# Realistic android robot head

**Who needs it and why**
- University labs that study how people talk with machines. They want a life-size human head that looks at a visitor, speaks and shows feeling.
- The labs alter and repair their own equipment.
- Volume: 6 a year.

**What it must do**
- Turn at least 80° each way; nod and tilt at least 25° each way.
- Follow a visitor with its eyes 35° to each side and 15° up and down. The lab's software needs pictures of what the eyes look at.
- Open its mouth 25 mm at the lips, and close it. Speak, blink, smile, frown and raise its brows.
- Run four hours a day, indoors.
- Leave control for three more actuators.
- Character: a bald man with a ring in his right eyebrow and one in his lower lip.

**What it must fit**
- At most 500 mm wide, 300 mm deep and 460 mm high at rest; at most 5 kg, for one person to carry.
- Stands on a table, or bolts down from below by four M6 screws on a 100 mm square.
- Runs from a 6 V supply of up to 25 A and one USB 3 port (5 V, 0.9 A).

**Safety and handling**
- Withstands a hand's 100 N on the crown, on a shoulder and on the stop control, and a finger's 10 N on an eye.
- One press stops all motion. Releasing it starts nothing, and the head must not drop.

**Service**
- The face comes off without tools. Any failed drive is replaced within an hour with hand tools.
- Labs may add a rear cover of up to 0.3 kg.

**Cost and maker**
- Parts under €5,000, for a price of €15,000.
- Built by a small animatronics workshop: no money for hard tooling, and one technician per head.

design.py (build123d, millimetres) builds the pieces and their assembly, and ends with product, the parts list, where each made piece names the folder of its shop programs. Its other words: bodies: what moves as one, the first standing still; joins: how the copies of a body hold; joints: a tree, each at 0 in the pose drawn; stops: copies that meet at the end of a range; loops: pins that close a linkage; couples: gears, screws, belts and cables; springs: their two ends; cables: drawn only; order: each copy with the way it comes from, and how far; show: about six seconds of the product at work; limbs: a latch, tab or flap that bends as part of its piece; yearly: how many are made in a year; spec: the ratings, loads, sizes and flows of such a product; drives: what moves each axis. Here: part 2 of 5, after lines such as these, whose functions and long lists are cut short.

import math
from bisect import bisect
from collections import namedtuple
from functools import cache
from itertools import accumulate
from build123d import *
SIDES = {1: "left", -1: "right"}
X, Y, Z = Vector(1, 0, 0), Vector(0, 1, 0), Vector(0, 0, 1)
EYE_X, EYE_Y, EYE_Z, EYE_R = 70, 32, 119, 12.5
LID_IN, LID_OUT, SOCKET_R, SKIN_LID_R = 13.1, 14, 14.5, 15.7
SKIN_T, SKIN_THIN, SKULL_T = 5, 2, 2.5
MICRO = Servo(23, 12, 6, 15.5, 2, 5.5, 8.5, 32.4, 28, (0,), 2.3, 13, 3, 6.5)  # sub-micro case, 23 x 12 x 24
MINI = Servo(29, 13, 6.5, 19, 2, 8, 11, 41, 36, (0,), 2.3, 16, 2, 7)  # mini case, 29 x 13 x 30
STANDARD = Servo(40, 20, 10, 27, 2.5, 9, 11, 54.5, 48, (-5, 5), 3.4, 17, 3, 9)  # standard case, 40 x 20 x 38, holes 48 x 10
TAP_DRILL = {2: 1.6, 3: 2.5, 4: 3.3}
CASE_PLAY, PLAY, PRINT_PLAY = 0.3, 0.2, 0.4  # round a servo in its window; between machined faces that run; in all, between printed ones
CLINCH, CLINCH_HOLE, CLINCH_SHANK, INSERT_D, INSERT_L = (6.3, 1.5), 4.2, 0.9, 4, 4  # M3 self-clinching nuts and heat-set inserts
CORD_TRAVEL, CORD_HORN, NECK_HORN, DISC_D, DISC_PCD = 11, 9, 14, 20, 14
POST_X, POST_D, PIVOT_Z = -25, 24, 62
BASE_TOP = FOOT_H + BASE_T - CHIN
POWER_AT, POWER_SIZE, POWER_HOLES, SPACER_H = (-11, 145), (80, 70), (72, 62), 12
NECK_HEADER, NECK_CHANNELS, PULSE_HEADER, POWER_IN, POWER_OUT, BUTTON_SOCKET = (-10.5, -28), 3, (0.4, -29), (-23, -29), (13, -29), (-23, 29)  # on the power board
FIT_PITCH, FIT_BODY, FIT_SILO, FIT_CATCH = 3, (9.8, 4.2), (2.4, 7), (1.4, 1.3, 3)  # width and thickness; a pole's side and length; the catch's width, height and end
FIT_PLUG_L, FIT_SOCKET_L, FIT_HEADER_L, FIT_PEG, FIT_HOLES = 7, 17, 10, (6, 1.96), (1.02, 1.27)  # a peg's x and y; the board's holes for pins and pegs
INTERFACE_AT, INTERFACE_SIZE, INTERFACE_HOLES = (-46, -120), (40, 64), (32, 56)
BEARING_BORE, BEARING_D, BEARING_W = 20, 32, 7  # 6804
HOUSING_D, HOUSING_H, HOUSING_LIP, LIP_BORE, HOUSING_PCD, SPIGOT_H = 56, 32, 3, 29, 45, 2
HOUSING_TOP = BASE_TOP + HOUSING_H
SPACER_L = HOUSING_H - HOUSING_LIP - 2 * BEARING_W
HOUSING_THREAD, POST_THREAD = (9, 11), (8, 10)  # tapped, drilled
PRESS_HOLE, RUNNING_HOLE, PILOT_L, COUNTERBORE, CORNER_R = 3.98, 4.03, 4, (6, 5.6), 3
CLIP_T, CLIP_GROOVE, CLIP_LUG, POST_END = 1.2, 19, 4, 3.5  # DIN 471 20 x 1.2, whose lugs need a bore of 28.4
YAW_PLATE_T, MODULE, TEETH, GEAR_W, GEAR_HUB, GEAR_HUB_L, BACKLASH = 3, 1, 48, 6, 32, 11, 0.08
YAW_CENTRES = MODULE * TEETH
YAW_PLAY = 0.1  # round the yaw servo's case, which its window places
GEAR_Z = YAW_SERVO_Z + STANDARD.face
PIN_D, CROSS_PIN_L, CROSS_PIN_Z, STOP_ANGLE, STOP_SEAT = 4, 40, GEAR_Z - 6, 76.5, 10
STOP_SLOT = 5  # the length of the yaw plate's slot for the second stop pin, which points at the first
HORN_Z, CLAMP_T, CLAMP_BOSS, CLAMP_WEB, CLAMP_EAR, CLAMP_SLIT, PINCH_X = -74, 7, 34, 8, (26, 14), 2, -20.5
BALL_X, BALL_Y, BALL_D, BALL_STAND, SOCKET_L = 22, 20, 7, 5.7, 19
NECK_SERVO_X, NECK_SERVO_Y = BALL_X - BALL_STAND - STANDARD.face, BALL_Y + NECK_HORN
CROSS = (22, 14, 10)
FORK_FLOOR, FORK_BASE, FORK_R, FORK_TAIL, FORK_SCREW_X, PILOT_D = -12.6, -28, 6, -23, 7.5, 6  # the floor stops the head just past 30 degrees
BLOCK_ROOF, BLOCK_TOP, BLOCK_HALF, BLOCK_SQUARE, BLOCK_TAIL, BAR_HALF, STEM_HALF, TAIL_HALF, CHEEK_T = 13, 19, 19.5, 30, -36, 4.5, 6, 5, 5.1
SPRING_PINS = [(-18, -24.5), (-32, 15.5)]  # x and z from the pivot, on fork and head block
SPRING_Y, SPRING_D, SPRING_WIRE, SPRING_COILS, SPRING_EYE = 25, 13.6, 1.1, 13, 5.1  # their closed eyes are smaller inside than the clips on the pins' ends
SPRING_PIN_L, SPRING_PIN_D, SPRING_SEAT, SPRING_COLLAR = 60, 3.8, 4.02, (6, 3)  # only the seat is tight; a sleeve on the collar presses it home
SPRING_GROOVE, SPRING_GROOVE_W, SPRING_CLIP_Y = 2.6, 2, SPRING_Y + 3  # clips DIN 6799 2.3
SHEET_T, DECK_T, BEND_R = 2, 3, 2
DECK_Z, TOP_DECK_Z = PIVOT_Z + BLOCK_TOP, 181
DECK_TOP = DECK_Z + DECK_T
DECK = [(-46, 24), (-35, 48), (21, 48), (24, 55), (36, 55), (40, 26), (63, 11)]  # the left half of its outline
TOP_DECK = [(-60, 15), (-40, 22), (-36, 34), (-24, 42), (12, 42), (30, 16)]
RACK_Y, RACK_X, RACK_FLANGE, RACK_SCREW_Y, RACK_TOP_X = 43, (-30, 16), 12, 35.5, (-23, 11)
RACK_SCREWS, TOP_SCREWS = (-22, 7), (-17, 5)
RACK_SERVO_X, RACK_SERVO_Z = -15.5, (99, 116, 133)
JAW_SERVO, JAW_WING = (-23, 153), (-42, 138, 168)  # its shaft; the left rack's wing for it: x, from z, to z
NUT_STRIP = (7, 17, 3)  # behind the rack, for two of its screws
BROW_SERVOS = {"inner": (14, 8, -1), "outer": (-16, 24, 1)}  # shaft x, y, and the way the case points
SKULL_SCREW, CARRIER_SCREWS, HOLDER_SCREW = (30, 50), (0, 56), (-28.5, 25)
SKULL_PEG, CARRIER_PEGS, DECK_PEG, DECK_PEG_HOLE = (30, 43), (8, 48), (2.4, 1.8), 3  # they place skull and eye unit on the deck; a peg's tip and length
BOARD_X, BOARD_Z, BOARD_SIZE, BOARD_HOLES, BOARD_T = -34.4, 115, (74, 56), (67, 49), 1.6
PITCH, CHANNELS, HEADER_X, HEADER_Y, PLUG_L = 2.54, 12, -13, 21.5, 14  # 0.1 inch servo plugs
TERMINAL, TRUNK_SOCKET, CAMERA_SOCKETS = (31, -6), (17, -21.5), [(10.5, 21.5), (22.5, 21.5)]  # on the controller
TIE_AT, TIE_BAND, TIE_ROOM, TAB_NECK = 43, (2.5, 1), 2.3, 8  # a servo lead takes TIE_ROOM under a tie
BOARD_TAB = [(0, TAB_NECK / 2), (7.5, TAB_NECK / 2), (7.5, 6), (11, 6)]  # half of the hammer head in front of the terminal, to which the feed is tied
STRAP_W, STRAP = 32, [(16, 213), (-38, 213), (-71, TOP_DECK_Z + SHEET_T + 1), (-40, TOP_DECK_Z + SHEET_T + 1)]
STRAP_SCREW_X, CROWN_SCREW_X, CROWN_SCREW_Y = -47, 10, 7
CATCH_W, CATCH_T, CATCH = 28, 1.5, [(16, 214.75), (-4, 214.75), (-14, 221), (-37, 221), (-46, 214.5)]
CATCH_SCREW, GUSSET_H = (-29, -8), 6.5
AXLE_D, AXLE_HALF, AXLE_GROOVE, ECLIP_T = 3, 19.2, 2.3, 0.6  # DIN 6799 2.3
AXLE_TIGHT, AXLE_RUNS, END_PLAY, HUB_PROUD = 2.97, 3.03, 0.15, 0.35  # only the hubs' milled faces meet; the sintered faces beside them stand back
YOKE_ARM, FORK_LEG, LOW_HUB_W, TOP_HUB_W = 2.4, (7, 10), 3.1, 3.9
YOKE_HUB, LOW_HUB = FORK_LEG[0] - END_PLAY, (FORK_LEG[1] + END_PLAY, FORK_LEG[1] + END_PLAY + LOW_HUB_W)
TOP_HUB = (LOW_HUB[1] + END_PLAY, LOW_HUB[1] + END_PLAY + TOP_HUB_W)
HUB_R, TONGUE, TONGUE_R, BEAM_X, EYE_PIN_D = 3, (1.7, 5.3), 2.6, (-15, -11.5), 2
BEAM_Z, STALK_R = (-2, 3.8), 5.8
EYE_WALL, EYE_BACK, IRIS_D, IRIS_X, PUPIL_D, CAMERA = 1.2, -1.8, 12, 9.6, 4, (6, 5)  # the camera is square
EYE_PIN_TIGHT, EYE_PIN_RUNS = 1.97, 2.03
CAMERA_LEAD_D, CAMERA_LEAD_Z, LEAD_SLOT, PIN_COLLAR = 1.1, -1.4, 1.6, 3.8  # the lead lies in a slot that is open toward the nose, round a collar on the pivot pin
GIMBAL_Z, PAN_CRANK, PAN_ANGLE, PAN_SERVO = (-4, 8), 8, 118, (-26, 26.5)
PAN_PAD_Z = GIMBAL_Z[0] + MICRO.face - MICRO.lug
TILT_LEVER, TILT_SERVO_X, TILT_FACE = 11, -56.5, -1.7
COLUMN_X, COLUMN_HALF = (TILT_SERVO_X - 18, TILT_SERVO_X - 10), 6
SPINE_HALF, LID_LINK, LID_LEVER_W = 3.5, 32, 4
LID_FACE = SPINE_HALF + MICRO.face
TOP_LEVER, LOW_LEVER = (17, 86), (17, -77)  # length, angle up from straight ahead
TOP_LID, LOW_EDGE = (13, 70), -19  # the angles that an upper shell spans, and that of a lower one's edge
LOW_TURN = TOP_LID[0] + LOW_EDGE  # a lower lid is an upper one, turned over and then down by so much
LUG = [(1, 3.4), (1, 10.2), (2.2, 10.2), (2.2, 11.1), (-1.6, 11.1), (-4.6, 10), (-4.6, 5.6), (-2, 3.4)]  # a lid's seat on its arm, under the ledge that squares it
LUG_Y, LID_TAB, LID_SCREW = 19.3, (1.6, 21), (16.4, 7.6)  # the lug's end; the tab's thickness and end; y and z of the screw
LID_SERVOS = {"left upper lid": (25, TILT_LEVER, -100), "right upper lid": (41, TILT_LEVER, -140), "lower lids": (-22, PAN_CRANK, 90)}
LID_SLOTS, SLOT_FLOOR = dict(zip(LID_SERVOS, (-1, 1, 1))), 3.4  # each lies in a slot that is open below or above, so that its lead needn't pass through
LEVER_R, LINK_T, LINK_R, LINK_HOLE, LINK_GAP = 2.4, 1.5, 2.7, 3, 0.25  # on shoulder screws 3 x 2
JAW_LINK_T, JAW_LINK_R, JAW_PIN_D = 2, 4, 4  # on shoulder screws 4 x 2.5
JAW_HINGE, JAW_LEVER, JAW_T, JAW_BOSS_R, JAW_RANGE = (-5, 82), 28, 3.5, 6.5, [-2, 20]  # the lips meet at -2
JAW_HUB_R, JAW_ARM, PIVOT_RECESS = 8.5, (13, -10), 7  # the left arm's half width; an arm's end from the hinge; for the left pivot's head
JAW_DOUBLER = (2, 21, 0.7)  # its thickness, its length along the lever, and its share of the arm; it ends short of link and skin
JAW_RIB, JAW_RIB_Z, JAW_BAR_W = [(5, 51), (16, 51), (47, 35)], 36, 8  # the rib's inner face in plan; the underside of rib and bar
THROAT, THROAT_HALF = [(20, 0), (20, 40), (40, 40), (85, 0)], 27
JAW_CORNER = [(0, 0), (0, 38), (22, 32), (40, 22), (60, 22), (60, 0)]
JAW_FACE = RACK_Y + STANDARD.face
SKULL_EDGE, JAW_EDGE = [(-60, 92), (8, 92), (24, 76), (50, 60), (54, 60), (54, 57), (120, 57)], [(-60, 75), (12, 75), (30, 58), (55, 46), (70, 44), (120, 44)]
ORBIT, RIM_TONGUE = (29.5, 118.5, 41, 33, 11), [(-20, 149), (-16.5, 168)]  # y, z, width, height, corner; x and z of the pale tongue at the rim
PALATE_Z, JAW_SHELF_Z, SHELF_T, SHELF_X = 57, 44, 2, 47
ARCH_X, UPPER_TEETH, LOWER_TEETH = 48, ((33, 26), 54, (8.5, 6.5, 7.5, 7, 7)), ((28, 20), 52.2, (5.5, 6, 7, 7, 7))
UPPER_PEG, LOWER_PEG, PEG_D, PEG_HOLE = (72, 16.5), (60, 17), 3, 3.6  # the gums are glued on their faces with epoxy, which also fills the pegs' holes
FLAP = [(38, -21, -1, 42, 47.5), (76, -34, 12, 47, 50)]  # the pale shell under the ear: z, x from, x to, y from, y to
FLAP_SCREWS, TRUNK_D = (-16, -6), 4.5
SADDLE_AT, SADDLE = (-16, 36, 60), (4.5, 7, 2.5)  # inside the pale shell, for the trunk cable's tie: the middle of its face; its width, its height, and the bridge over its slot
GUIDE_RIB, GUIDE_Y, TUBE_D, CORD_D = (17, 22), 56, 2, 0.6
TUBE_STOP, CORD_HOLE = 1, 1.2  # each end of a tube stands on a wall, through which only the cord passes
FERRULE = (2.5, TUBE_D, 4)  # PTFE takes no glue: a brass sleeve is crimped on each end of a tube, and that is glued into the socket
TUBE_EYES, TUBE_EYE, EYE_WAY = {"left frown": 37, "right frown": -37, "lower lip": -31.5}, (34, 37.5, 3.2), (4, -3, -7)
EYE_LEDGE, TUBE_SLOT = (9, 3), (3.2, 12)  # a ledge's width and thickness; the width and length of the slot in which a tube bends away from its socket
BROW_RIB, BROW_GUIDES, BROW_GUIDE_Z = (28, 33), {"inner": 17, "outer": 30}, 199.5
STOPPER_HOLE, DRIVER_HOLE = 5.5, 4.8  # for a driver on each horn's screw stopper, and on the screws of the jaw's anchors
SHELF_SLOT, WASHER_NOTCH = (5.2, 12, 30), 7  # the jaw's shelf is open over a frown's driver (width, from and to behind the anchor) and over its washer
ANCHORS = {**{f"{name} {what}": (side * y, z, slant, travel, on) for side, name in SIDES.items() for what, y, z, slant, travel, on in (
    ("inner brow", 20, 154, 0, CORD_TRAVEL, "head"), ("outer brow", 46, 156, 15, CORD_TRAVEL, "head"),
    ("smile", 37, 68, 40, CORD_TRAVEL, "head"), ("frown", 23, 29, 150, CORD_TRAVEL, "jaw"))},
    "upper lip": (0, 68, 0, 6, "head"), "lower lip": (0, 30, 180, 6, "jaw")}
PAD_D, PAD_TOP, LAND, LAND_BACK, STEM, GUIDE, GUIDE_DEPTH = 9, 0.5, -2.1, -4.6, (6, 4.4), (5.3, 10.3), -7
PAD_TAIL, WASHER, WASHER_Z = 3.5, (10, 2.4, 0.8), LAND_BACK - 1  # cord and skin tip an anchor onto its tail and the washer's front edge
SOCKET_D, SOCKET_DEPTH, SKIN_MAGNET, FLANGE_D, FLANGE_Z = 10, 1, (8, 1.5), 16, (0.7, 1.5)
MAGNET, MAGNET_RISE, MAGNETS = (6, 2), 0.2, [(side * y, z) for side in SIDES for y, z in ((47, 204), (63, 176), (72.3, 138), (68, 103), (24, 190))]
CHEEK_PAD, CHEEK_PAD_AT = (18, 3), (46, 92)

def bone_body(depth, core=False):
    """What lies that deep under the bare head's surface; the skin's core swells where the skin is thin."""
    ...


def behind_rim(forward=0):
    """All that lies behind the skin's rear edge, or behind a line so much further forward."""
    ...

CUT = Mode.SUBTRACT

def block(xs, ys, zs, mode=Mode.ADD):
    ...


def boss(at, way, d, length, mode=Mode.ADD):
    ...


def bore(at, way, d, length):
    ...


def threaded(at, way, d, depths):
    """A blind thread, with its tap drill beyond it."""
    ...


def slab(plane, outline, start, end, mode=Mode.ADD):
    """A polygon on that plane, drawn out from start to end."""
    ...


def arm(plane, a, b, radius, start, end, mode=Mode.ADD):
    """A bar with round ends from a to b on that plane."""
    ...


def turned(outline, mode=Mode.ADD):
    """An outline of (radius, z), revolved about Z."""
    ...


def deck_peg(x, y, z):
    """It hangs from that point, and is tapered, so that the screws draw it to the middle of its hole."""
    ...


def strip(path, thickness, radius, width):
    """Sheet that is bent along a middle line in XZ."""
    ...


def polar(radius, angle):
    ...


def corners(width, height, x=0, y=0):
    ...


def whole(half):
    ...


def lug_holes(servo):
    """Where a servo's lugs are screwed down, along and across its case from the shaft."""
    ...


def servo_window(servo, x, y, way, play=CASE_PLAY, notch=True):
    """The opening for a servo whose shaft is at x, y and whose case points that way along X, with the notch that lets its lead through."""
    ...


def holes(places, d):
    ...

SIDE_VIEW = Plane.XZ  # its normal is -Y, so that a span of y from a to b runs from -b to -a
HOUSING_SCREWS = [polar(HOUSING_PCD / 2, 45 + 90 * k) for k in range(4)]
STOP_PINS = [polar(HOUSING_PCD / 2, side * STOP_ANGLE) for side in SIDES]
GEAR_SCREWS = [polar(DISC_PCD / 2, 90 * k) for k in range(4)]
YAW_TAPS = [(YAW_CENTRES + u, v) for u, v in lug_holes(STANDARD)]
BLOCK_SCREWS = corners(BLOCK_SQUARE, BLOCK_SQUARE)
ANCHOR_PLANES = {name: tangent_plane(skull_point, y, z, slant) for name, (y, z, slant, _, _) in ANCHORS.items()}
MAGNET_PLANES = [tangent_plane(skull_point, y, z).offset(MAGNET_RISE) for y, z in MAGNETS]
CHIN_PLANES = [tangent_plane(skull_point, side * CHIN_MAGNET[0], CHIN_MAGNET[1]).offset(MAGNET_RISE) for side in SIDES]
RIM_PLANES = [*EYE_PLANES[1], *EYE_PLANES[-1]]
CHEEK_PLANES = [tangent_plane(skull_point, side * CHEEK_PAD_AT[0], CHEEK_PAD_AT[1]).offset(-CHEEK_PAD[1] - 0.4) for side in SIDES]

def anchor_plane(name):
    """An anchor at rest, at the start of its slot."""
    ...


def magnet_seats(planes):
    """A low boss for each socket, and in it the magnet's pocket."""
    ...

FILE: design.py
# ---------------------------------------------------------------- skull and jaw
def anchor_lands(on):
    """For the anchors that slide in skull or jaw: the pads of material behind them, and their recesses, slots and tube holes."""
    pads, cuts, (wide, long) = [], [], TUBE_SLOT
    for name, (_, _, _, travel, body) in ANCHORS.items():
        if body == on:
            half = travel / 2
            with BuildPart() as pad:
                block((-half - PAD_TAIL - PAD_D / 2 - 1.5, half + GUIDE[1]), (-PAD_D / 2 - 2, PAD_D / 2 + 2), (LAND_BACK, 4))
                block((half + GUIDE[0], half + GUIDE[1]), (-3, 3), (GUIDE_DEPTH - 2.6, LAND_BACK))
            with BuildPart() as cut:
                arm(Plane.XY, (-half - PAD_TAIL, 0), (half, 0), PAD_D / 2 + 0.5, LAND, 4)
                block((-half - STEM[0] / 2, half + STEM[0] / 2), (-(STEM[1] + PRINT_PLAY) / 2, (STEM[1] + PRINT_PLAY) / 2), (LAND_BACK - 1, LAND))
                if on == "jaw":
                    boss((-half, 0, LAND_BACK), -Z, WASHER[0] + 0.6, 2 * WASHER[2])
                    boss((-half, 0, LAND_BACK), -Z, DRIVER_HOLE, 40)
                    block((half + GUIDE[1], half + GUIDE[1] + long), (-wide / 2, wide / 2), (GUIDE_DEPTH - long, GUIDE_DEPTH + wide / 2))
            pads.append(ANCHOR_PLANES[name] * pad.part)
            cuts += [ANCHOR_PLANES[name] * cut.part, ANCHOR_PLANES[name] * tube_seat([half + x for x in GUIDE], 0, GUIDE_DEPTH)]
    return pads, cuts


def tube_seat(span, y, z):
    """The socket for a guide tube's ferrule in a rib that spans so much of X, with room in front to slide it in, and the cord's hole in its floor."""
    floor = Plane((span[0] + TUBE_STOP, y, z), z_dir=X)
    return Solid.make_cylinder(FERRULE[0] / 2 + 0.15, span[1] - span[0] - TUBE_STOP + FERRULE[2] + 0.6, floor) + Solid.make_cylinder(CORD_HOLE / 2, TUBE_STOP + 0.4, floor.offset(-TUBE_STOP - 0.2))


def make_skull():
    pads, slots = anchor_lands("head")
    crown_z = CATCH[0][1] + CATCH_T / 2
    with BuildPart() as room:
        add(bone_body(SKIN_T + SKULL_T))
        add(pads, mode=CUT)
        add([Solid.make_cylinder(CHEEK_PAD[0] / 2 + 1.5, 10, plane.offset(-1.5)) for plane in CHEEK_PLANES], mode=CUT)
        block((SHELF_X, 100), (-70, 70), (PALATE_Z - 5, PALATE_Z + SHELF_T), CUT)
        block((0, CROWN_SCREW_X + 6), (-CATCH_W / 2, CATCH_W / 2), (crown_z, 240), CUT)
        block(BROW_RIB, (-60, 60), (BROW_GUIDE_Z - 4, 240), CUT)
        for side in SIDES:
            block((SKULL_SCREW[0] - 4.5, SKULL_SCREW[0] + 4.5), (side * (SKULL_PEG[1] - 2.5), side * 80), (DECK_TOP, DECK_TOP + 10), CUT)
            block(GUIDE_RIB, (side * (GUIDE_Y - 3), side * 80), (RACK_SERVO_Z[0] + CORD_HORN - 4, RACK_SERVO_Z[-1] + CORD_HORN + 4), CUT)
    with BuildPart() as back:
        add(behind_rim(1))
        slab(SIDE_VIEW, [*RIM_TONGUE, *[(20, z) for _, z in RIM_TONGUE[::-1]]], -90, 90, CUT)
    with BuildPart() as skull:
        add(bone_body(SKIN_T))
        add(room.part, mode=CUT)
        add(back.part, mode=CUT)
        slab(SIDE_VIEW, [*SKULL_EDGE, (120, -20), (-60, -20)], -90, 90, CUT)
        with BuildSketch(Plane.YZ.offset(EYE_X - 16)):
            with Locations(*[(side * ORBIT[0], ORBIT[1]) for side in SIDES]):
                RectangleRounded(*ORBIT[2:])
        extrude(amount=50, mode=CUT)
        add(slots, mode=CUT)
        add([tube_seat(GUIDE_RIB, side * GUIDE_Y, z + CORD_HORN) for side in SIDES for z in RACK_SERVO_Z], mode=CUT)
        add([tube_seat(BROW_RIB, side * y, BROW_GUIDE_Z) for side in SIDES for y in BROW_GUIDES.values()], mode=CUT)
        magnet_seats(MAGNET_PLANES + RIM_PLANES)
        add([Solid.make_cylinder(STOPPER_HOLE / 2, 40, Plane(horn_pin(name, CORD_HORN), z_dir=SERVOS[name].plane.z_dir)) for name in MINIS], mode=CUT)
        add([Solid.make_cylinder(CHEEK_PAD[0] / 2 + 0.2, 8, plane) for plane in CHEEK_PLANES], mode=CUT)
        with BuildPart(mode=CUT):
            for side in SIDES:
                boss((SKULL_SCREW[0], side * SKULL_SCREW[1], DECK_TOP), Z, 2.3, 9)
                boss((CROWN_SCREW_X, side * CROWN_SCREW_Y, crown_z), Z, 3.4, 20)
                boss((CROWN_SCREW_X, side * CROWN_SCREW_Y, crown_z + 3), Z, 6.4, 20)
                boss((UPPER_PEG[0], side * UPPER_PEG[1], PALATE_Z - 1), Z, PEG_HOLE, SHELF_T + 1.2)
        for x, y in whole([SKULL_PEG]):
            deck_peg(x, y, DECK_TOP)
    return skull.part


def tube_eye(name):
    """The middle of a tube's eye on the jaw; Z runs along the tube."""
    y, (ahead, across, down) = TUBE_EYES[name], EYE_WAY
    return Plane((TUBE_EYE[0], y, TUBE_EYE[1]), z_dir=(ahead, across * math.copysign(1, y), down))


def shelf_openings(name):
    """Where the driver's way and the washer's pocket of a frown anchor graze the jaw's shelf, that is cut right through."""
    plane, (wide, *span) = anchor_plane(name), SHELF_SLOT
    ends = [tuple(plane.offset(-depth).origin)[:2] for depth in span]
    arm(Plane.XY, *ends, wide / 2, JAW_SHELF_Z - SHELF_T, JAW_SHELF_Z, CUT)
    with Locations(Plane(plane.offset(LAND_BACK).origin, x_dir=Z.cross(plane.z_dir), z_dir=plane.z_dir)):
        Box(WASHER_NOTCH, WASHER[0], 2 * WASHER[2], align=(Align.CENTER, Align.MIN, Align.MAX), mode=CUT)


def make_jaw():
    pads, slots = anchor_lands("jaw")
    (hx, hz), (eye_x, eye_z, eye_d), (ledge_w, ledge_t) = JAW_HINGE, TUBE_EYE, EYE_LEDGE
    (rib_x, rib_y), (doubler, behind, share) = JAW_RIB[0], JAW_DOUBLER
    arm_end, doubler_end = ((hx + k * JAW_ARM[0], hz + k * JAW_ARM[1]) for k in (1, share))
    with BuildPart() as room:
        add(bone_body(SKIN_T + SKULL_T + 0.5))
        add(pads, mode=CUT)
        block((SHELF_X, 100), (-70, 70), (JAW_SHELF_Z - SHELF_T, JAW_SHELF_Z), CUT)
        block((SHELF_X, SHELF_X + JAW_BAR_W), (-70, 70), (JAW_RIB_Z, JAW_SHELF_Z), CUT)
        slab(Plane.XY, [*JAW_RIB, (SHELF_X, 80), (rib_x, 80)], JAW_RIB_Z, 90, CUT)
        for side in SIDES:
            block((-40, 24), (side * (JAW_FACE - JAW_T), side * 80), (40, 90), CUT)
            block((eye_x - ledge_w / 2, eye_x + ledge_w / 2), (side * THROAT_HALF, side * 80), (eye_z - ledge_t / 2, eye_z + ledge_t / 2), CUT)
    with BuildPart() as throat:
        slab(SIDE_VIEW, THROAT, -THROAT_HALF, THROAT_HALF)
        slab(SIDE_VIEW, JAW_CORNER, -90, 90)
        add(pads, mode=CUT)
    with BuildPart() as left_arm:
        arm(SIDE_VIEW, JAW_HINGE, arm_end, JAW_HUB_R, -JAW_FACE, -rib_y)
        arm(SIDE_VIEW, JAW_HINGE, doubler_end, JAW_HUB_R, -JAW_FACE - doubler, -JAW_FACE)
        slab(SIDE_VIEW, [(hx, hz - JAW_HUB_R), (hx, hz + JAW_HUB_R), (hx - JAW_LEVER, hz + JAW_LINK_R), (hx - JAW_LEVER, hz - JAW_LINK_R)], -JAW_FACE - doubler, JAW_T - JAW_FACE)
        block((-40, rib_x), (0, JAW_FACE - JAW_T), (40, 100), CUT)  # room for the skull base's lug
        block((-40, hx - behind), (JAW_FACE, 80), (40, 100), CUT)  # and for the link
        bore((hx, JAW_FACE, hz), Y, PIVOT_RECESS, doubler)
    with BuildPart() as jaw:
        add(bone_body(SKIN_T + 0.3))
        add(room.part, mode=CUT)
        add(behind_rim(2), mode=CUT)
        slab(SIDE_VIEW, [*JAW_EDGE, (120, 250), (-60, 250)], -90, 90, CUT)
        add(slots, mode=CUT)
        for name in SIDES.values():
            shelf_openings(f"{name} frown")
        magnet_seats(CHIN_PLANES)
        add(throat.part, mode=CUT)
        for name in TUBE_EYES:
            bore(tube_eye(name).offset(-ledge_t).origin, tube_eye(name).z_dir, eye_d, 2 * ledge_t)
        arm(SIDE_VIEW, JAW_HINGE, arm_end, JAW_BOSS_R, JAW_FACE - JAW_T, JAW_FACE)
        add(left_arm.part)
        boss((hx - JAW_LEVER, JAW_FACE, hz), -Y, 2 * JAW_LINK_R + 1, 2 * JAW_T)
        with BuildPart(mode=CUT):
            boss((hx, -JAW_FACE - 1, hz), Y, JAW_PIN_D + 0.3, 2 * JAW_FACE + 2)
            boss((hx - JAW_LEVER, JAW_FACE, hz), -Y, INSERT_D, 2 * JAW_T)
            for x, y in whole([LOWER_PEG]):
                boss((x, y, JAW_SHELF_Z + 1), -Z, PEG_HOLE, SHELF_T + 1.2)
    return jaw.part


def make_teeth(upper):
    """A row of teeth on its gum; z = 0 lies on the palate or the jaw's shelf."""
    (length, half), edge, widths = UPPER_TEETH if upper else LOWER_TEETH
    way, high, peg = (-1, PALATE_Z - edge, UPPER_PEG) if upper else (1, edge - JAW_SHELF_Z, LOWER_PEG)
    arch = Edge.make_ellipse(length, half, Plane((ARCH_X, 0, 0)), 0, 90)
    with BuildPart() as row:
        with BuildSketch():
            with Locations((ARCH_X, 0)):
                Ellipse(length + 2.3, half + 3.2)
                Ellipse(length - 4, half - 5, mode=CUT)
            split(bisect_by=Plane.YZ.offset(SHELF_X + 3))
        extrude(amount=way * 1.5)
        for k, (end, width) in enumerate(zip(accumulate(widths), widths)):
            at, along = arch.position_at((end - width / 2) / arch.length), arch.tangent_at((end - width / 2) / arch.length)
            for side in SIDES:
                with BuildPart():
                    with BuildSketch(Plane((at.X, side * at.Y, way), x_dir=(along.X, side * along.Y, 0), z_dir=Z * way)):
                        RectangleRounded(width - 0.4, 3.2 + 0.5 * k, 1.2)
                    tooth = extrude(amount=high - 1)
                    fillet(tooth.edges().group_by(Axis.Z)[-1 if way > 0 else 0], 0.8)
        for x, y in whole([peg]):
            boss((x, y, 0), -Z * way, PEG_D, SHELF_T - 0.2)
    return row.part


def make_mouth_liner():
    """The tongue, and the dark wall behind it."""
    length, half = LOWER_TEETH[0]
    with BuildPart() as liner:
        with BuildSketch():
            with Locations((SHELF_X + 2, 0)):
                Ellipse(length - 6, half - 5.5)
            split(bisect_by=Plane.YZ.offset(SHELF_X))
        extrude(amount=5)
        fillet(liner.edges().group_by(Axis.Z)[-1].filter_by(GeomType.ELLIPSE), 3.5)
        block((SHELF_X, SHELF_X + 1.5), (-half - 17, half + 17), (0, PALATE_Z - JAW_SHELF_Z - 1))
    return liner.part


def make_anchor():
    """Its magnet stands in a socket of the skin, which also pulls it back. Its stem runs in the slot, and its screw clamps the cord."""
    sole = LAND + PRINT_PLAY / 2
    with BuildPart() as anchor:
        arm(Plane.XY, (-PAD_TAIL, 0), (0, 0), PAD_D / 2, sole, sole + 1)
        boss((0, 0, sole), Z, PAD_D - 0.6, PAD_TOP - sole)
        block((-STEM[0] / 2, STEM[0] / 2), (-STEM[1] / 2, STEM[1] / 2), (LAND_BACK - PRINT_PLAY / 2, sole))
        bore((0, 0, PAD_TOP), -Z, MAGNET[0] + 0.2, MAGNET[1] - SOCKET_DEPTH)
        bore((0, 0, PAD_TOP), -Z, 1.7, 10)
    return anchor.part


def make_cheek_pad():
    with BuildPart() as pad:
        boss((0, 0, 0), Z, *CHEEK_PAD)
    return pad.part


def make_skull_base(side):
    """The pale shell under the ear. It carries the jaw's hinge, and has a saddle that keeps the trunk cable away from fork and springs."""
    (z0, a0, b0, in0, out0), (z1, a1, b1, in1, out1) = FLAP
    (hx, hz), (sx, sy, sz), (wide, high, bridge) = JAW_HINGE, SADDLE_AT, SADDLE
    with BuildPart() as base:
        for z, a, b, inner, outer in FLAP:
            with BuildSketch(Plane.XY.offset(z)):
                with Locations(((a + b) / 2, (inner + outer) / 2)):
                    RectangleRounded(b - a, outer - inner, 1.2)
        loft()
        block((a1, b1), (RACK_SCREW_Y - 5, out1), (z1, DECK_Z))
        arm(SIDE_VIEW, JAW_HINGE, (hx, z1 - 4), JAW_BOSS_R - 1, LINK_GAP + JAW_T - JAW_FACE, -DECK[1][1] - 0.3)
        bore((hx, JAW_FACE, hz), -Y, INSERT_D, JAW_T + INSERT_L + 2)
        for x in RACK_SCREWS:
            bore((x, RACK_SCREW_Y, DECK_Z), -Z, 3.4, DECK_Z - z1)
        for x in FLAP_SCREWS:
            bore((x, (in0 + out0) / 2, z0), Z, 1.7, 6)
        with BuildSketch(Plane.YZ.offset(sx)):
            with Locations((sy, sz)):
                RectangleRounded(in1 - sy, high, 1, align=(Align.MIN, Align.CENTER))
            with Locations((sy + bridge, sz)):
                Rectangle(TIE_BAND[1] + 0.6, TIE_BAND[0] + 0.6, align=(Align.MIN, Align.CENTER), mode=CUT)
        extrude(amount=wide / 2, both=True)
        if side < 0:
            mirror(about=Plane.XZ, mode=Mode.REPLACE)
    return base.part


def make_edge_strip():
    _, a, b, inner, outer = FLAP[0]
    with BuildPart() as bar:
        with BuildSketch():
            with Locations(((a + b) / 2, 0)):
                RectangleRounded(b - a, outer - inner + 1, 1.5)
            holes([(x, 0) for x in FLAP_SCREWS], 2.4)
        extrude(amount=SHEET_T)
    return bar.part


# ---------------------------------------------------------------- servo frame
BROW_PLACES = [(x, side * y, way) for x, y, way in BROW_SERVOS.values() for side in SIDES]
BROW_TAPS = [(x + way * u, y) for x, y, way in BROW_PLACES for u, _ in lug_holes(MINI)]


def make_lower_deck():
    with BuildPart() as deck:
        with BuildSketch() as plate:
            Polygon(*whole(DECK)[::-1], align=None)
            fillet(plate.vertices(), 3)
            holes([(POST_X + x, y) for x, y in BLOCK_SCREWS], 4.5)
            holes(whole([(x, RACK_SCREW_Y) for x in RACK_SCREWS] + [SKULL_SCREW, HOLDER_SCREW]) + [(x, 0) for x in CARRIER_SCREWS], 3.4)
            holes(whole([SKULL_PEG]) + [(x, 0) for x in CARRIER_PEGS], DECK_PEG_HOLE)
            with Locations(*whole([(24, 27)])):
                RectangleRounded(18, 22, 4, mode=CUT)
        extrude(amount=DECK_T)
    return deck.part


def make_top_deck():
    with BuildPart() as deck:
        with BuildSketch() as plate:
            Polygon(*whole(TOP_DECK)[::-1], align=None)
            fillet(plate.vertices(), 3)
            holes(whole([(x, RACK_SCREW_Y) for x in TOP_SCREWS] + [(STRAP_SCREW_X, CROWN_SCREW_Y)]), 3.4)
            for x, y, way in BROW_PLACES:
                servo_window(MINI, x, y, way)
            holes(BROW_TAPS, 2)
        extrude(amount=SHEET_T)
    return deck.part


def rack_outline(side, bottom, top):
    """The rack seen from the side, with its windows; the left one has a wing for the jaw servo."""
    (a, b), (c, d), (wing, low, high) = RACK_X, RACK_TOP_X, JAW_WING
    back = [(wing, high), (wing, low), (a, low - 6)] if side > 0 else [(a, high - 8)]
    with BuildSketch(mode=Mode.PRIVATE) as web:
        Polygon((a, bottom), (b, bottom), (b, high), (d, high + 5), (d, top), (c, top), (c, high + 5), *back, align=None)
        for z in RACK_SERVO_Z:
            servo_window(MINI, RACK_SERVO_X, z, 1)
        if side > 0:
            servo_window(STANDARD, *JAW_SERVO, 1)
            holes([(JAW_SERVO[0] + u, JAW_SERVO[1] + v) for u, v in lug_holes(STANDARD)], 3.2)
        else:
            with Locations(((a + b) / 2, JAW_SERVO[1] + 2)):
                RectangleRounded(28, 20, 5, mode=CUT)
    return web.sketch


RACK_TAPS = [(RACK_SERVO_X + u, z) for z in RACK_SERVO_Z for u, _ in lug_holes(MINI)]


def make_rack(side):
    middle, lip = RACK_Y - SHEET_T / 2, RACK_Y - RACK_FLANGE
    low, high = DECK_TOP + SHEET_T / 2, TOP_DECK_Z - SHEET_T / 2
    with BuildPart() as rack:
        with BuildSketch(Plane.YZ):
            with BuildLine():
                FilletPolyline(*[(side * y, z) for y, z in ((lip, low), (middle, low), (middle, high), (lip, high))], radius=BEND_R + SHEET_T / 2)
            trace(line_width=SHEET_T)
        extrude(amount=60, both=True)
        extrude(SIDE_VIEW * rack_outline(side, DECK_TOP - 1, TOP_DECK_Z + 1), 60, both=True, mode=Mode.INTERSECT)
        for x, z in RACK_TAPS:
            bore((x, side * RACK_Y, z), -Y * side, 2, SHEET_T)
        for places, z, way in ((RACK_SCREWS, DECK_TOP, Z), (TOP_SCREWS, TOP_DECK_Z, -Z)):
            for x in places:
                bore((x, side * RACK_SCREW_Y, z), way, CLINCH_HOLE, SHEET_T)
    return rack.part


def make_nut_strip():
    with BuildPart() as nuts:
        with BuildSketch():
            RectangleRounded(*NUT_STRIP[:2], 1.5)
            holes([(0, row) for row in STANDARD.rows], 3)
        extrude(amount=NUT_STRIP[2])
    return nuts.part


def make_crown_strap():
    with BuildPart() as strap:
        strip(STRAP, SHEET_T, BEND_R, STRAP_W)
        for side in SIDES:
            bore((CROWN_SCREW_X, side * CROWN_SCREW_Y, STRAP[0][1] - SHEET_T / 2), Z, CLINCH_HOLE, SHEET_T)
            bore((STRAP_SCREW_X, side * CROWN_SCREW_Y, STRAP[-1][1] - SHEET_T / 2), Z, CLINCH_HOLE, SHEET_T)
    return strap.part


def make_crown_catch():
    with BuildPart() as catch:
        strip(CATCH, CATCH_T, BEND_R, CATCH_W)
        for side in SIDES:
            bore((CROWN_SCREW_X, side * CROWN_SCREW_Y, CATCH[0][1] - CATCH_T / 2), Z, 3.4, CATCH_T)
        bore((*CATCH_SCREW, CATCH[2][1] - CATCH_T / 2), Z, 3.4, CATCH_T)
    return catch.part


def make_strap_gusset():
    """It fills the strap's sharp fold."""
    (x0, z0), (x1, z1) = STRAP[2], STRAP[1]
    slope, floor = math.atan2(z1 - z0, x1 - x0), z0 + SHEET_T / 2
    corner, front = x0 + SHEET_T / 2 / math.tan(slope / 2), STRAP_SCREW_X - CLINCH[0]
    with BuildPart() as gusset:
        with BuildSketch(SIDE_VIEW) as side:
            Polygon((corner, floor), (front, floor), (front, floor + GUSSET_H), (corner + GUSSET_H / math.tan(slope), floor + GUSSET_H), align=None)
            fillet(side.vertices().sort_by(Axis.X)[0], BEND_R + PLAY)
        extrude(amount=STRAP_W / 2, both=True)
    return gusset.part


def make_board_holder():
    x, y = HOLDER_SCREW
    low, high = BOARD_Z - BOARD_HOLES[1] / 2, BOARD_Z + BOARD_HOLES[1] / 2
    with BuildPart() as holder:
        block((x - 3.5, x + 3.5), (-y - 5, y + 5), (DECK_TOP, low + 3))
        block((x - 1.5, x + 3.5), (-7, 7), (DECK_TOP, high))
        for z in (low, high):
            arm(Plane.YZ, (-BOARD_HOLES[0] / 2, z), (BOARD_HOLES[0] / 2, z), 3, x - 1.5, x + 2.5)
        for across, z in corners(*BOARD_HOLES, y=BOARD_Z):
            boss((BOARD_X, across, z), X, 5.6, x - BOARD_X)
            bore((BOARD_X, across, z), X, 1.7, 6.5)
        for side in SIDES:
            bore((x, side * y, DECK_TOP), Z, 2.3, low + 3 - DECK_TOP)
    return holder.part


def channels(count):
    return [(k - (count - 1) / 2) * PITCH for k in range(count)]


def header_pins(count):
    return [(x, row * PITCH) for x in channels(count) for row in (-1, 0, 1)]


TAB_OUTLINE = [(BOARD_SIZE[0] / 2 + x, TERMINAL[1] - y) for x, y in whole(BOARD_TAB)]


def make_controller():
    with BuildPart() as board:
        with BuildSketch():
            RectangleRounded(*BOARD_SIZE, 2)
            Polygon(*TAB_OUTLINE, align=None)
            holes(corners(*BOARD_HOLES), 2.7)
            holes([(HEADER_X + x, side * HEADER_Y + y) for side in SIDES for x, y in header_pins(CHANNELS)], 1)
        extrude(amount=BOARD_T)
    return board.part


def make_power_board():
    with BuildPart() as board:
        with BuildSketch():
            RectangleRounded(*POWER_SIZE, 2)
            holes(corners(*POWER_HOLES), 3.2)
            holes([(NECK_HEADER[0] + x, NECK_HEADER[1] + y) for x, y in header_pins(NECK_CHANNELS)], 1)
            holes([(PULSE_HEADER[0] + k * FIT_PITCH, PULSE_HEADER[1]) for k in (-1, 0, 1)], FIT_HOLES[0])
            holes([(PULSE_HEADER[0] + side * FIT_PEG[0], PULSE_HEADER[1] + FIT_PEG[1]) for side in SIDES], FIT_HOLES[1])
        extrude(amount=BOARD_T)
    return board.part


def make_interface_board():
    with BuildPart() as board:
        with BuildSketch():
            RectangleRounded(*INTERFACE_SIZE, 2)
            holes(corners(*INTERFACE_HOLES), 3.2)
        extrude(amount=BOARD_T)
    return board.part


# ---------------------------------------------------------------- eye unit
def lid_servo(name):
    """x and z of a lid servo's shaft, the angle of its horn, and the lever's pin."""
    z, horn, angle = LID_SERVOS[name]
    pin, tip = polar(*(LOW_LEVER if z < 0 else TOP_LEVER)), polar(horn, angle)
    return pin[0] - math.sqrt(LID_LINK ** 2 - (z + tip[1] - pin[1]) ** 2) - tip[0], z, angle, pin

def make_eye_carrier():
    floor = DECK_TOP - EYE_Z
    wall = (TILT_FACE - MICRO.face + MICRO.lug, TILT_FACE - MICRO.face + MICRO.lug + 4.8)
    near, far = MICRO.shaft + CASE_PLAY, MICRO.length - MICRO.shaft + CASE_PLAY
    half, column = MICRO.width / 2 + CASE_PLAY, COLUMN_X
    with BuildPart() as carrier:
        block((column[0], -8), (-FORK_LEG[1], FORK_LEG[1]), (floor, floor + 4))
        block((-17, -10), (-FORK_LEG[1], FORK_LEG[1]), (floor, floor + 10))
        for side in SIDES:
            arm(SIDE_VIEW, (0, 0), (-12, floor + 4), HUB_R, *sorted(side * y for y in FORK_LEG))
        arm(SIDE_VIEW, (-7.5, (floor + 4) * 7.5 / 12), (-12, floor + 4), HUB_R, -FORK_LEG[0], FORK_LEG[0])
        block(column, (-COLUMN_HALF, COLUMN_HALF), (floor, 32))
        block(column, (wall[0], 0), (-12, far + 5.5))
        block((column[0], TILT_SERVO_X + 2.7), wall, (-12, far + 5.5))
        block((TILT_SERVO_X - half, TILT_SERVO_X + half), wall, (-near, far), CUT)
        block((column[0], -45), (-SPINE_HALF, SPINE_HALF), (24, 32))
        for name, opens in LID_SLOTS.items():
            x, z, _, _ = lid_servo(name)
            block((x - far - 6, x + near + 6), (-SPINE_HALF, SPINE_HALF), (floor if z < 0 else z - opens * (half + SLOT_FLOOR), z + opens * half))
        for name in LID_SERVOS:
            x, z, _, _ = lid_servo(name)
            block((x - far, x + near), (-SPINE_HALF, SPINE_HALF), (z - half, z + half), CUT)
            for u, _ in lug_holes(MICRO):
                bore((x - u, -SPINE_HALF, z), Y, 1.7, 2 * SPINE_HALF)
        for u, _ in lug_holes(MICRO):
            bore((TILT_SERVO_X, wall[0], u), Y, 1.7, wall[1] - wall[0])
        for x in CARRIER_SCREWS:
            bore((x - EYE_X, 0, floor), Z, 2.3, 9)
        for x in CARRIER_PEGS:
            deck_peg(x - EYE_X, 0, floor)
        bore((0, -AXLE_HALF, 0), Y, AXLE_TIGHT, 2 * AXLE_HALF)
    return carrier.part


def make_eye_yoke():
    """It tilts both eyes, and carries their pan servos."""
    sx, sy = PAN_SERVO
    near, far, half = MICRO.shaft + CASE_PLAY, MICRO.length - MICRO.shaft + CASE_PLAY, MICRO.width / 2 + CASE_PLAY
    with BuildPart() as yoke:
        boss((0, -YOKE_HUB, 0), Y, 2 * HUB_R + 1, 2 * YOKE_HUB)
        arm(SIDE_VIEW, (0, 0), (0, TILT_LEVER), LEVER_R, -TILT_FACE, -TILT_FACE + LID_LEVER_W)
        for side in SIDES:
            block((BEAM_X[0], 0), (side * YOKE_ARM, side * (YOKE_HUB - HUB_PROUD)), (BEAM_Z[0], BEAM_Z[1] - 0.6))
            block(BEAM_X, (side * YOKE_ARM, side * (sy + half + 3)), BEAM_Z)
            block((BEAM_X[0] - 1, BEAM_X[1] + 1), (side * (EYE_Y - 9), side * 45), (BEAM_Z[0], 0.2), CUT)
            arm(Plane.XY, (0, side * EYE_Y), (BEAM_X[1], side * EYE_Y), TONGUE_R, *TONGUE)
            block((sx - far - 5, BEAM_X[1]), (side * (sy - 4), side * (sy + half + 3)), (PAN_PAD_Z - 5, PAN_PAD_Z))
            block((sx - far, sx + near), (side * (sy - half), side * (sy + half)), (0, PAN_PAD_Z), CUT)
            for u, _ in lug_holes(MICRO):
                bore((sx - u, side * sy, PAN_PAD_Z), -Z, 1.7, 5)
            bore((0, side * EYE_Y, TONGUE[0]), Z, EYE_PIN_RUNS, TONGUE[1] - TONGUE[0])
        bore((0, TILT_FACE, TILT_LEVER), -Y, TAP_DRILL[2], LID_LEVER_W)
        bore((0, -YOKE_HUB, 0), Y, AXLE_RUNS, 2 * YOKE_HUB)
    return yoke.part


def wedge(start, end):
    return [(0, 0), polar(30, start), polar(30, (start + end) / 2), polar(30, end)]


def make_lid(side):
    """An upper lid's shell, with the tab that is screwed to its arm. Turned over, it is the other eye's lower lid."""
    (seat, low), (_, high) = LUG[:2]
    with BuildPart() as lid:
        with Locations(Plane((0, EYE_Y, 0), x_dir=-X, z_dir=Y)):
            Sphere(LID_OUT)
        boss((0, TOP_HUB[0], 0), Y, 2 * STALK_R, EYE_Y - 8 - TOP_HUB[0])
        slab(SIDE_VIEW, wedge(*TOP_LID), -EYE_Y - 12.5, 0, Mode.INTERSECT)
        block((seat, seat + LID_TAB[0]), (TOP_HUB[0], LID_TAB[1]), (low, high))
        with Locations(Plane((0, EYE_Y, 0), x_dir=-X, z_dir=Y)):
            Sphere(LID_IN, mode=CUT)
        bore((0, 0, 0), Y, 2 * (HUB_R + PRINT_PLAY), EYE_Y)
        bore((seat, *LID_SCREW), X, 2.4, LID_TAB[0])
        if side < 0:
            mirror(about=Plane.XZ, mode=Mode.REPLACE)
    return lid.part


def lid_lug(start):
    """The seat of a left upper lid, from that y outward."""
    with BuildPart() as lug:
        slab(SIDE_VIEW, LUG, -LUG_Y, -start)
        bore((LUG[0][0], *LID_SCREW), -X, 1.7, 6)
    return lug.part


def make_upper_lid_arm(side):
    tip, (seat, ledge) = polar(*TOP_LEVER), LUG[1]
    with BuildPart() as lever:
        arm(SIDE_VIEW, (0, ledge), tip, LEVER_R, -LID_FACE, -TOP_HUB[0])
        split(bisect_by=Plane.XY.offset(ledge))
        add(lid_lug(TOP_HUB[0]))
        slab(SIDE_VIEW, [(seat, 0), LUG[0], LUG[-2], (0.4 - HUB_R, 0)], -TOP_HUB[1], -TOP_HUB[0])
        boss((0, TOP_HUB[0], 0), Y, 2 * HUB_R, TOP_HUB[1] - TOP_HUB[0])
        boss((tip[0], LID_FACE, tip[1]), -Y, 2 * LEVER_R - 0.2, LID_LEVER_W)
        bore((tip[0], LID_FACE, tip[1]), -Y, TAP_DRILL[2], LID_LEVER_W)
        bore((0, 0, 0), Y, AXLE_RUNS, TOP_HUB[1])
        if side < 0:
            mirror(about=Plane.XZ, mode=Mode.REPLACE)
    return lever.part


LID_THREAD = (5, 6.5)  # tapped, drilled


def make_lower_lid_arm():
    tip = polar(*LOW_LEVER)
    with BuildPart() as lever:
        arm(SIDE_VIEW, (0, 0), tip, LEVER_R, HUB_PROUD - LOW_HUB[1], -LOW_HUB[0] - HUB_PROUD)
        add(lid_lug(LOW_HUB[0] + HUB_PROUD).mirror(Plane.XY).rotate(Axis.Y, -LOW_TURN))
        boss((0, LOW_HUB[0], 0), Y, 2 * HUB_R, LOW_HUB[1] - LOW_HUB[0])
        mirror(about=Plane.XZ)
        boss((tip[0], LID_FACE, tip[1]), -Y, 2 * LEVER_R - 0.2, LID_FACE + LOW_HUB[1] - HUB_PROUD)
        bore((tip[0], LID_FACE, tip[1]), -Y, TAP_DRILL[2], LID_THREAD[1])
        bore((0, -LOW_HUB[1], 0), Y, AXLE_RUNS, 2 * LOW_HUB[1])
    return lever.part


def make_eye_gimbal(side):
    """It turns on the yoke's tongue, and holds camera and eyeball. The camera's lead is laid in from the side, with its plug on."""
    crank, seat = polar(PAN_CRANK, side * PAN_ANGLE), CAMERA[0] / 2 + 0.15
    with BuildPart() as gimbal:
        with Locations(Plane((0, 0, 0), x_dir=-X, z_dir=Z)):
            Sphere(EYE_R - EYE_WALL - 0.15)
        block((EYE_BACK + 0.3, IRIS_X), (-EYE_R, EYE_R), GIMBAL_Z, Mode.INTERSECT)
        boss((0, 0, GIMBAL_Z[0]), Z, 6.4, GIMBAL_Z[1] - GIMBAL_Z[0])
        arm(Plane.XY, (0, 0), crank, 2.2, GIMBAL_Z[0], 0)
        block((-EYE_R, TONGUE_R + 0.6), (-EYE_R, EYE_R), (TONGUE[0] - PRINT_PLAY / 2, TONGUE[1] + PRINT_PLAY / 2), CUT)
        block((IRIS_X - CAMERA[1], IRIS_X), (-seat, seat), (-seat, seat), CUT)
        with BuildSketch(Plane.XY.offset(CAMERA_LEAD_Z)):
            Polygon(*[(x, side * y) for x, y in ((0, LEAD_SLOT / 2), (-EYE_R, -2 * PIN_COLLAR), (-EYE_R, -EYE_R), (EYE_R, -EYE_R), (EYE_R, LEAD_SLOT / 2))][::side], align=None)
            Circle(PIN_COLLAR / 2, mode=CUT)
        extrude(amount=LEAD_SLOT / 2, both=True, mode=CUT)
        bore((0, 0, GIMBAL_Z[0]), Z, EYE_PIN_TIGHT, GIMBAL_Z[1] - GIMBAL_Z[0])
        bore((*crank, GIMBAL_Z[0]), Z, TAP_DRILL[2], -GIMBAL_Z[0])
    return gimbal.part


def eye_ball(radius, mode=Mode.ADD):
    with Locations(Plane.YZ):
        Sphere(radius, mode=mode)


def make_eyeball():
    """Through the notches at its poles the pivot pin is pushed out, and the eye comes away with its camera."""
    with BuildPart() as ball:
        eye_ball(EYE_R)
        eye_ball(EYE_R - EYE_WALL, CUT)
        split(bisect_by=Plane.YZ.offset(EYE_BACK))
        bore((0, 0, 0), X, IRIS_D + 0.1, EYE_R)
        arm(Plane.XY, (2 * EYE_BACK, 0), (0, 0), EYE_PIN_D / 2 + 0.3, -EYE_R, EYE_R, CUT)
    return ball.part


def make_iris():
    with BuildPart() as iris:
        eye_ball(EYE_R)
        boss((IRIS_X, 0, 0), X, IRIS_D, EYE_R, Mode.INTERSECT)
        bore((0, 0, 0), X, PUPIL_D + 0.1, EYE_R)
    return iris.part


AXLE_GROOVES = (TOP_HUB[1] + END_PLAY, TOP_HUB[1] + END_PLAY + ECLIP_T + 0.05)


def make_axle():
    r, groove, (a, b) = AXLE_D / 2, AXLE_GROOVE / 2, AXLE_GROOVES
    half = [(r, a), (groove, a), (groove, b), (r, b), (r, AXLE_HALF - 0.3), (r - 0.3, AXLE_HALF), (0, AXLE_HALF)]
    with BuildPart() as axle:
        turned([*[(a, -z) for a, z in half[::-1]], *half])
    return axle.part


def make_link(length, thickness=LINK_T, radius=LINK_R, hole=LINK_HOLE):
    with BuildPart() as link:
        with BuildSketch():
            SlotCenterPoint((length / 2, 0), (length, 0), 2 * radius)
            holes([(0, 0), (length, 0)], hole)
        extrude(amount=thickness)
    return link.part


PAN_LINK, TILT_LINK = math.hypot(PAN_SERVO[0], EYE_Y - PAN_SERVO[1]), -TILT_SERVO_X
JAW_LINK = math.dist((JAW_SERVO[0] - NECK_HORN, JAW_SERVO[1]), (JAW_HINGE[0] - JAW_LEVER, JAW_HINGE[1]))


def make_jaw_link():
    return make_link(JAW_LINK, JAW_LINK_T, JAW_LINK_R, JAW_PIN_D)


# ---------------------------------------------------------------- neck
def make_head_block():
    """Its cheeks roll on the cross; the front one is a bar for the pushrods, and its tail takes the springs."""
    inner = CROSS[0] / 2 + PLAY
    outer = inner + CHEEK_T
    px, pz = SPRING_PINS[1]
    with BuildPart() as head:
        with BuildSketch(Plane.XY.offset(BLOCK_ROOF)):
            RectangleRounded(2 * BLOCK_HALF, 2 * BLOCK_HALF, 4)
        extrude(amount=BLOCK_TOP - BLOCK_ROOF)
        block((BLOCK_TAIL, -inner), (-TAIL_HALF, TAIL_HALF), (2 * pz - BLOCK_TOP, BLOCK_TOP))
        block((-outer, -inner), (-TAIL_HALF, TAIL_HALF), (-BAR_HALF, BLOCK_ROOF))
        block((inner, outer), (-BALL_Y - BAR_HALF, BALL_Y + BAR_HALF), (-BAR_HALF, BAR_HALF))
        with BuildSketch(Plane.YZ.offset(inner)):
            with Locations((0, (BAR_HALF + BLOCK_ROOF) / 2)):
                Rectangle(2 * (STEM_HALF + CORNER_R), BLOCK_ROOF - BAR_HALF)
                with Locations(*[(side * (STEM_HALF + 10), 0) for side in SIDES]):
                    RectangleRounded(20, BLOCK_ROOF - BAR_HALF, CORNER_R, mode=CUT)
        extrude(amount=CHEEK_T)
        fillet([e for e in head.edges().filter_by(Axis.Z) if abs(e.center().X + BLOCK_HALF) < 0.01 and abs(abs(e.center().Y) - TAIL_HALF) < 0.01], CORNER_R)
        bore((-outer, 0, 0), X, PRESS_HOLE, 2 * outer)
        bore((px, -TAIL_HALF, pz), Y, PIN_D, 2 * TAIL_HALF)
        for side in SIDES:
            bore((outer, side * BALL_Y, 0), -X, 3, CHEEK_T)
        for x, y in BLOCK_SCREWS:
            bore((x, y, BLOCK_TOP), -Z, 4, BLOCK_TOP - BLOCK_ROOF)
    return head.part


def make_cross():
    with BuildPart() as cross:
        Box(*CROSS)
        chamfer(cross.edges().filter_by(Axis.Z), 1)
        bore((-CROSS[0] / 2, 0, 0), X, RUNNING_HOLE, CROSS[0])
        bore((0, -CROSS[1] / 2, 0), Y, RUNNING_HOLE, CROSS[1])
    return cross.part


def make_neck_fork():
    r, inner = POST_D / 2, CROSS[1] / 2 + PLAY
    px, pz = SPRING_PINS[0]
    with BuildPart() as fork:
        with BuildSketch(Plane.XY.offset(FORK_BASE)) as foot:
            RectangleRounded(POST_D, POST_D, 3.5)
            with Locations((FORK_TAIL / 2, 0)):
                Rectangle(-FORK_TAIL, 2 * TAIL_HALF)
            fillet([v for v in foot.vertices() if abs(v.X + r) < 0.01 and abs(abs(v.Y) - TAIL_HALF) < 0.01], CORNER_R)
        extrude(amount=FORK_FLOOR - FORK_BASE)
        for side in SIDES:
            block((-FORK_R, FORK_R), (side * inner, side * r), (FORK_FLOOR, 0))
            boss((0, side * inner, 0), Y * side, 2 * FORK_R, r - inner)
            bore((side * FORK_SCREW_X, 0, FORK_BASE), Z, 3.4, FORK_FLOOR - FORK_BASE)
            bore((side * FORK_SCREW_X, 0, FORK_FLOOR), -Z, *COUNTERBORE)
        bore((0, 0, FORK_BASE), Z, PILOT_D, FORK_FLOOR - FORK_BASE)
        bore((0, -r, 0), Y, PRESS_HOLE, POST_D)
        bore((px, -TAIL_HALF, pz), Y, PIN_D, 2 * TAIL_HALF)
    return fork.part


SPRING_GROOVES = (SPRING_Y - SPRING_GROOVE_W / 2, SPRING_Y + SPRING_GROOVE_W / 2)
SPRING_CLIP_GROOVE = (SPRING_CLIP_Y, SPRING_CLIP_Y + ECLIP_T + 0.05)


def spring_pin_end(side):
    """Its outline from the groove for a spring's eye outward."""
    r, end, (a, b), (c, d) = SPRING_PIN_D / 2, SPRING_PIN_L / 2, SPRING_GROOVES, SPRING_CLIP_GROOVE
    grooves = [(r, a), (SPRING_GROOVE / 2, a), (SPRING_GROOVE / 2, b), (r, b), (r, c), (AXLE_GROOVE / 2, c), (AXLE_GROOVE / 2, d), (r, d)]
    return [(radius, side * z) for radius, z in [*grooves, (r, end - 0.3), (r - 0.3, end), (0, end)]]


def make_spring_pin():
    r, seat, collar, top = SPRING_PIN_D / 2, SPRING_SEAT / 2, SPRING_COLLAR[0] / 2, TAIL_HALF + SPRING_COLLAR[1]
    with BuildPart() as pin:
        turned([*spring_pin_end(-1)[::-1], (r, -TAIL_HALF), (seat, 0.5 - TAIL_HALF), (seat, TAIL_HALF), (collar, TAIL_HALF), (collar, top), (r, top), *spring_pin_end(1)])
    return pin.part


SPRING_L = math.dist(*SPRING_PINS) + SPRING_GROOVE + 2 * SPRING_WIRE  # over its eyes, as SPRING_FREE is
HOOK_Z = SPRING_GROOVE / 2 + SPRING_WIRE


def make_balance_spring():
    wire, eye, coil = SPRING_WIRE, (SPRING_EYE + SPRING_WIRE) / 2, (SPRING_D - SPRING_WIRE) / 2
    root = 2 * eye + wire / 2
    with BuildPart() as spring:
        boss((0, 0, root), Z, SPRING_D, SPRING_L - 2 * root)
        bore((0, 0, 0), Z, SPRING_D - 2 * wire, SPRING_L)
        for end, inward in ((0, 1), (SPRING_L, -1)):
            with Locations(Plane((0, 0, end + inward * (root - eye)), z_dir=Y)):
                Torus(eye, wire / 2)
            boss((0, -0.2, end + inward * (root + 0.6 * wire)), Y, wire, coil + 0.2)
    return spring.part


def tube(outside, inside, length):
    boss((0, 0, 0), Z, outside, length)
    bore((0, 0, 0), Z, inside, length)


POST_Z = BASE_TOP + HOUSING_LIP - POST_END  # of its lower end
POST_L, JOURNAL_L = PIVOT_Z + FORK_BASE - POST_Z, HOUSING_TOP - POST_Z


def post_outline():
    r, j, p, g = POST_D / 2 - 0.02, BEARING_BORE / 2, PILOT_D / 2 - 0.02, POST_END - CLIP_T - 0.1
    return [(0, 0), (j - 0.5, 0), (j, 0.5), (j, g), (CLIP_GROOVE / 2, g), (CLIP_GROOVE / 2, POST_END), (j, POST_END), (j, JOURNAL_L), (r - 0.5, JOURNAL_L),
            (r, JOURNAL_L + 0.5), (r, POST_L - 0.5), (r - 0.5, POST_L), (p, POST_L), (p, POST_L + PILOT_L - 0.5), (p - 0.5, POST_L + PILOT_L), (0, POST_L + PILOT_L)]


def make_post():
    with BuildPart() as post:
        turned(post_outline())
        bore((-POST_D / 2, 0, CROSS_PIN_Z - POST_Z), X, PIN_D, POST_D)
        for side in SIDES:
            threaded((side * FORK_SCREW_X, 0, POST_L), -Z, 3, POST_THREAD)
    return post.part


def make_servo_clamp():
    """One of two that squeeze the post and hold the neck servos between them."""
    with BuildPart() as clamp:
        with BuildSketch() as plan:
            Circle(CLAMP_BOSS / 2)
            with Locations((NECK_SERVO_X - CLAMP_WEB / 2, 0)):
                Rectangle(CLAMP_WEB, 2 * NECK_SERVO_Y + STANDARD.width)
            with Locations((-CLAMP_EAR[0] / 2, 0)):
                Rectangle(*CLAMP_EAR)
            fillet([v for v in plan.vertices() if abs(math.hypot(v.X, v.Y) - CLAMP_BOSS / 2) < 0.01 and abs(v.Y) > 1], 3.2)
            Circle(POST_D / 2, mode=CUT)
            with Locations((-CLAMP_EAR[0] / 2, 0)):
                Rectangle(CLAMP_EAR[0], CLAMP_SLIT, mode=CUT)
        extrude(amount=CLAMP_T / 2, both=True)
        bore((PINCH_X, 0, 0), Y, 4.5, CLAMP_EAR[1] / 2)
        bore((PINCH_X, 0, 0), -Y, 4, CLAMP_EAR[1] / 2)
        for side in SIDES:
            for row in STANDARD.rows:
                bore((NECK_SERVO_X, side * NECK_SERVO_Y + row, 0), -X, 3, CLAMP_WEB)
    return clamp.part


def gear_outline():
    """Involute teeth, 20 degrees, one of them on X."""
    pitch = MODULE * TEETH / 2
    base = pitch * math.cos(math.radians(20))
    involute = lambda r: math.degrees(math.sqrt((r / base) ** 2 - 1) - math.acos(base / r))
    flank = [(r, 90 / TEETH - math.degrees(BACKLASH / 2 / pitch) + involute(pitch) - involute(r)) for r in (pitch - 1.25 * MODULE, pitch, pitch + MODULE)]
    edges, step = [], 360 / TEETH
    for k in range(TEETH):
        rise, fall = [polar(r, k * step - a) for r, a in flank], [polar(r, k * step + a) for r, a in flank[::-1]]
        edges += [Edge.make_three_point_arc(*rise), Edge.make_three_point_arc(rise[-1], polar(flank[-1][0], k * step), fall[0]), Edge.make_three_point_arc(*fall),
                  Edge.make_line(fall[-1], polar(flank[0][0], (k + 1) * step - flank[0][1]))]
    return Face(Wire(edges))


def make_post_gear():
    with BuildPart() as gear:
        extrude(gear_outline(), GEAR_W, dir=Z)
        turned([(0, 0), (GEAR_HUB / 2, 0), (GEAR_HUB / 2, 0.5 - GEAR_HUB_L), (GEAR_HUB / 2 - 0.5, -GEAR_HUB_L), (0, -GEAR_HUB_L)])
        r = POST_D / 2
        turned([(0, GEAR_W), (r + 0.5, GEAR_W), (r, GEAR_W - 0.5), (r, 0.5 - GEAR_HUB_L), (r + 0.5, -GEAR_HUB_L), (0, -GEAR_HUB_L)], CUT)
        bore((-GEAR_HUB / 2, 0, CROSS_PIN_Z - GEAR_Z), X, PIN_D, GEAR_HUB)
    return gear.part


def make_servo_gear():
    with BuildPart() as gear:
        extrude(gear_outline(), GEAR_W, dir=Z)
        bore((0, 0, 0), Z, PILOT_D, GEAR_W)
        for x, y in GEAR_SCREWS:
            bore((x, y, 0), Z, 3.4, GEAR_W)
    return gear.part


def make_housing():
    r, seat, lip = HOUSING_D / 2, BEARING_D / 2, LIP_BORE / 2
    with BuildPart() as housing:
        turned([(lip, -SPIGOT_H), (seat - 0.5, -SPIGOT_H), (seat, 0.5 - SPIGOT_H), (seat, 0), (r - 0.5, 0), (r, 0.5), (r, HOUSING_H - 0.5), (r - 0.5, HOUSING_H),
                (seat + 0.5, HOUSING_H), (seat, HOUSING_H - 0.5), (seat, HOUSING_LIP), (lip, HOUSING_LIP)])
        for x, y in HOUSING_SCREWS:
            threaded((x, y, 0), Z, 4, HOUSING_THREAD)
            threaded((x, y, HOUSING_H), -Z, 4, HOUSING_THREAD)
        for x, y in STOP_PINS:
            bore((x, y, HOUSING_H), -Z, PRESS_HOLE, STOP_SEAT + 1.5)
    return housing.part


SPACER_RING = (BEARING_D - 0.1, LIP_BORE - 1)


def make_bearing_spacer():
    with BuildPart() as spacer:
        tube(*SPACER_RING, SPACER_L)
    return spacer.part


def make_yaw_plate():
    """It caps the bearings, and carries the yaw servo. The stop pins are its dowels, one in a hole and one in a slot, and set the gears' centres."""
    end = YAW_CENTRES + lug_holes(STANDARD)[-1][0] + 5
    with BuildPart() as plate:
        with BuildSketch():
            Circle(HOUSING_D / 2)
            with Locations((end / 2, 0)):
                RectangleRounded(end, STANDARD.width + 12, 4)
            Circle(LIP_BORE / 2, mode=CUT)
            servo_window(STANDARD, YAW_CENTRES, 0, 1, YAW_PLAY, notch=False)
            holes(HOUSING_SCREWS, 4.5)
            holes(STOP_PINS[:1], RUNNING_HOLE)
            with Locations(STOP_PINS[1]):
                SlotOverall(STOP_SLOT, RUNNING_HOLE, rotation=90, mode=CUT)
            holes(YAW_TAPS, 3)
        extrude(amount=YAW_PLATE_T)
    return plate.part
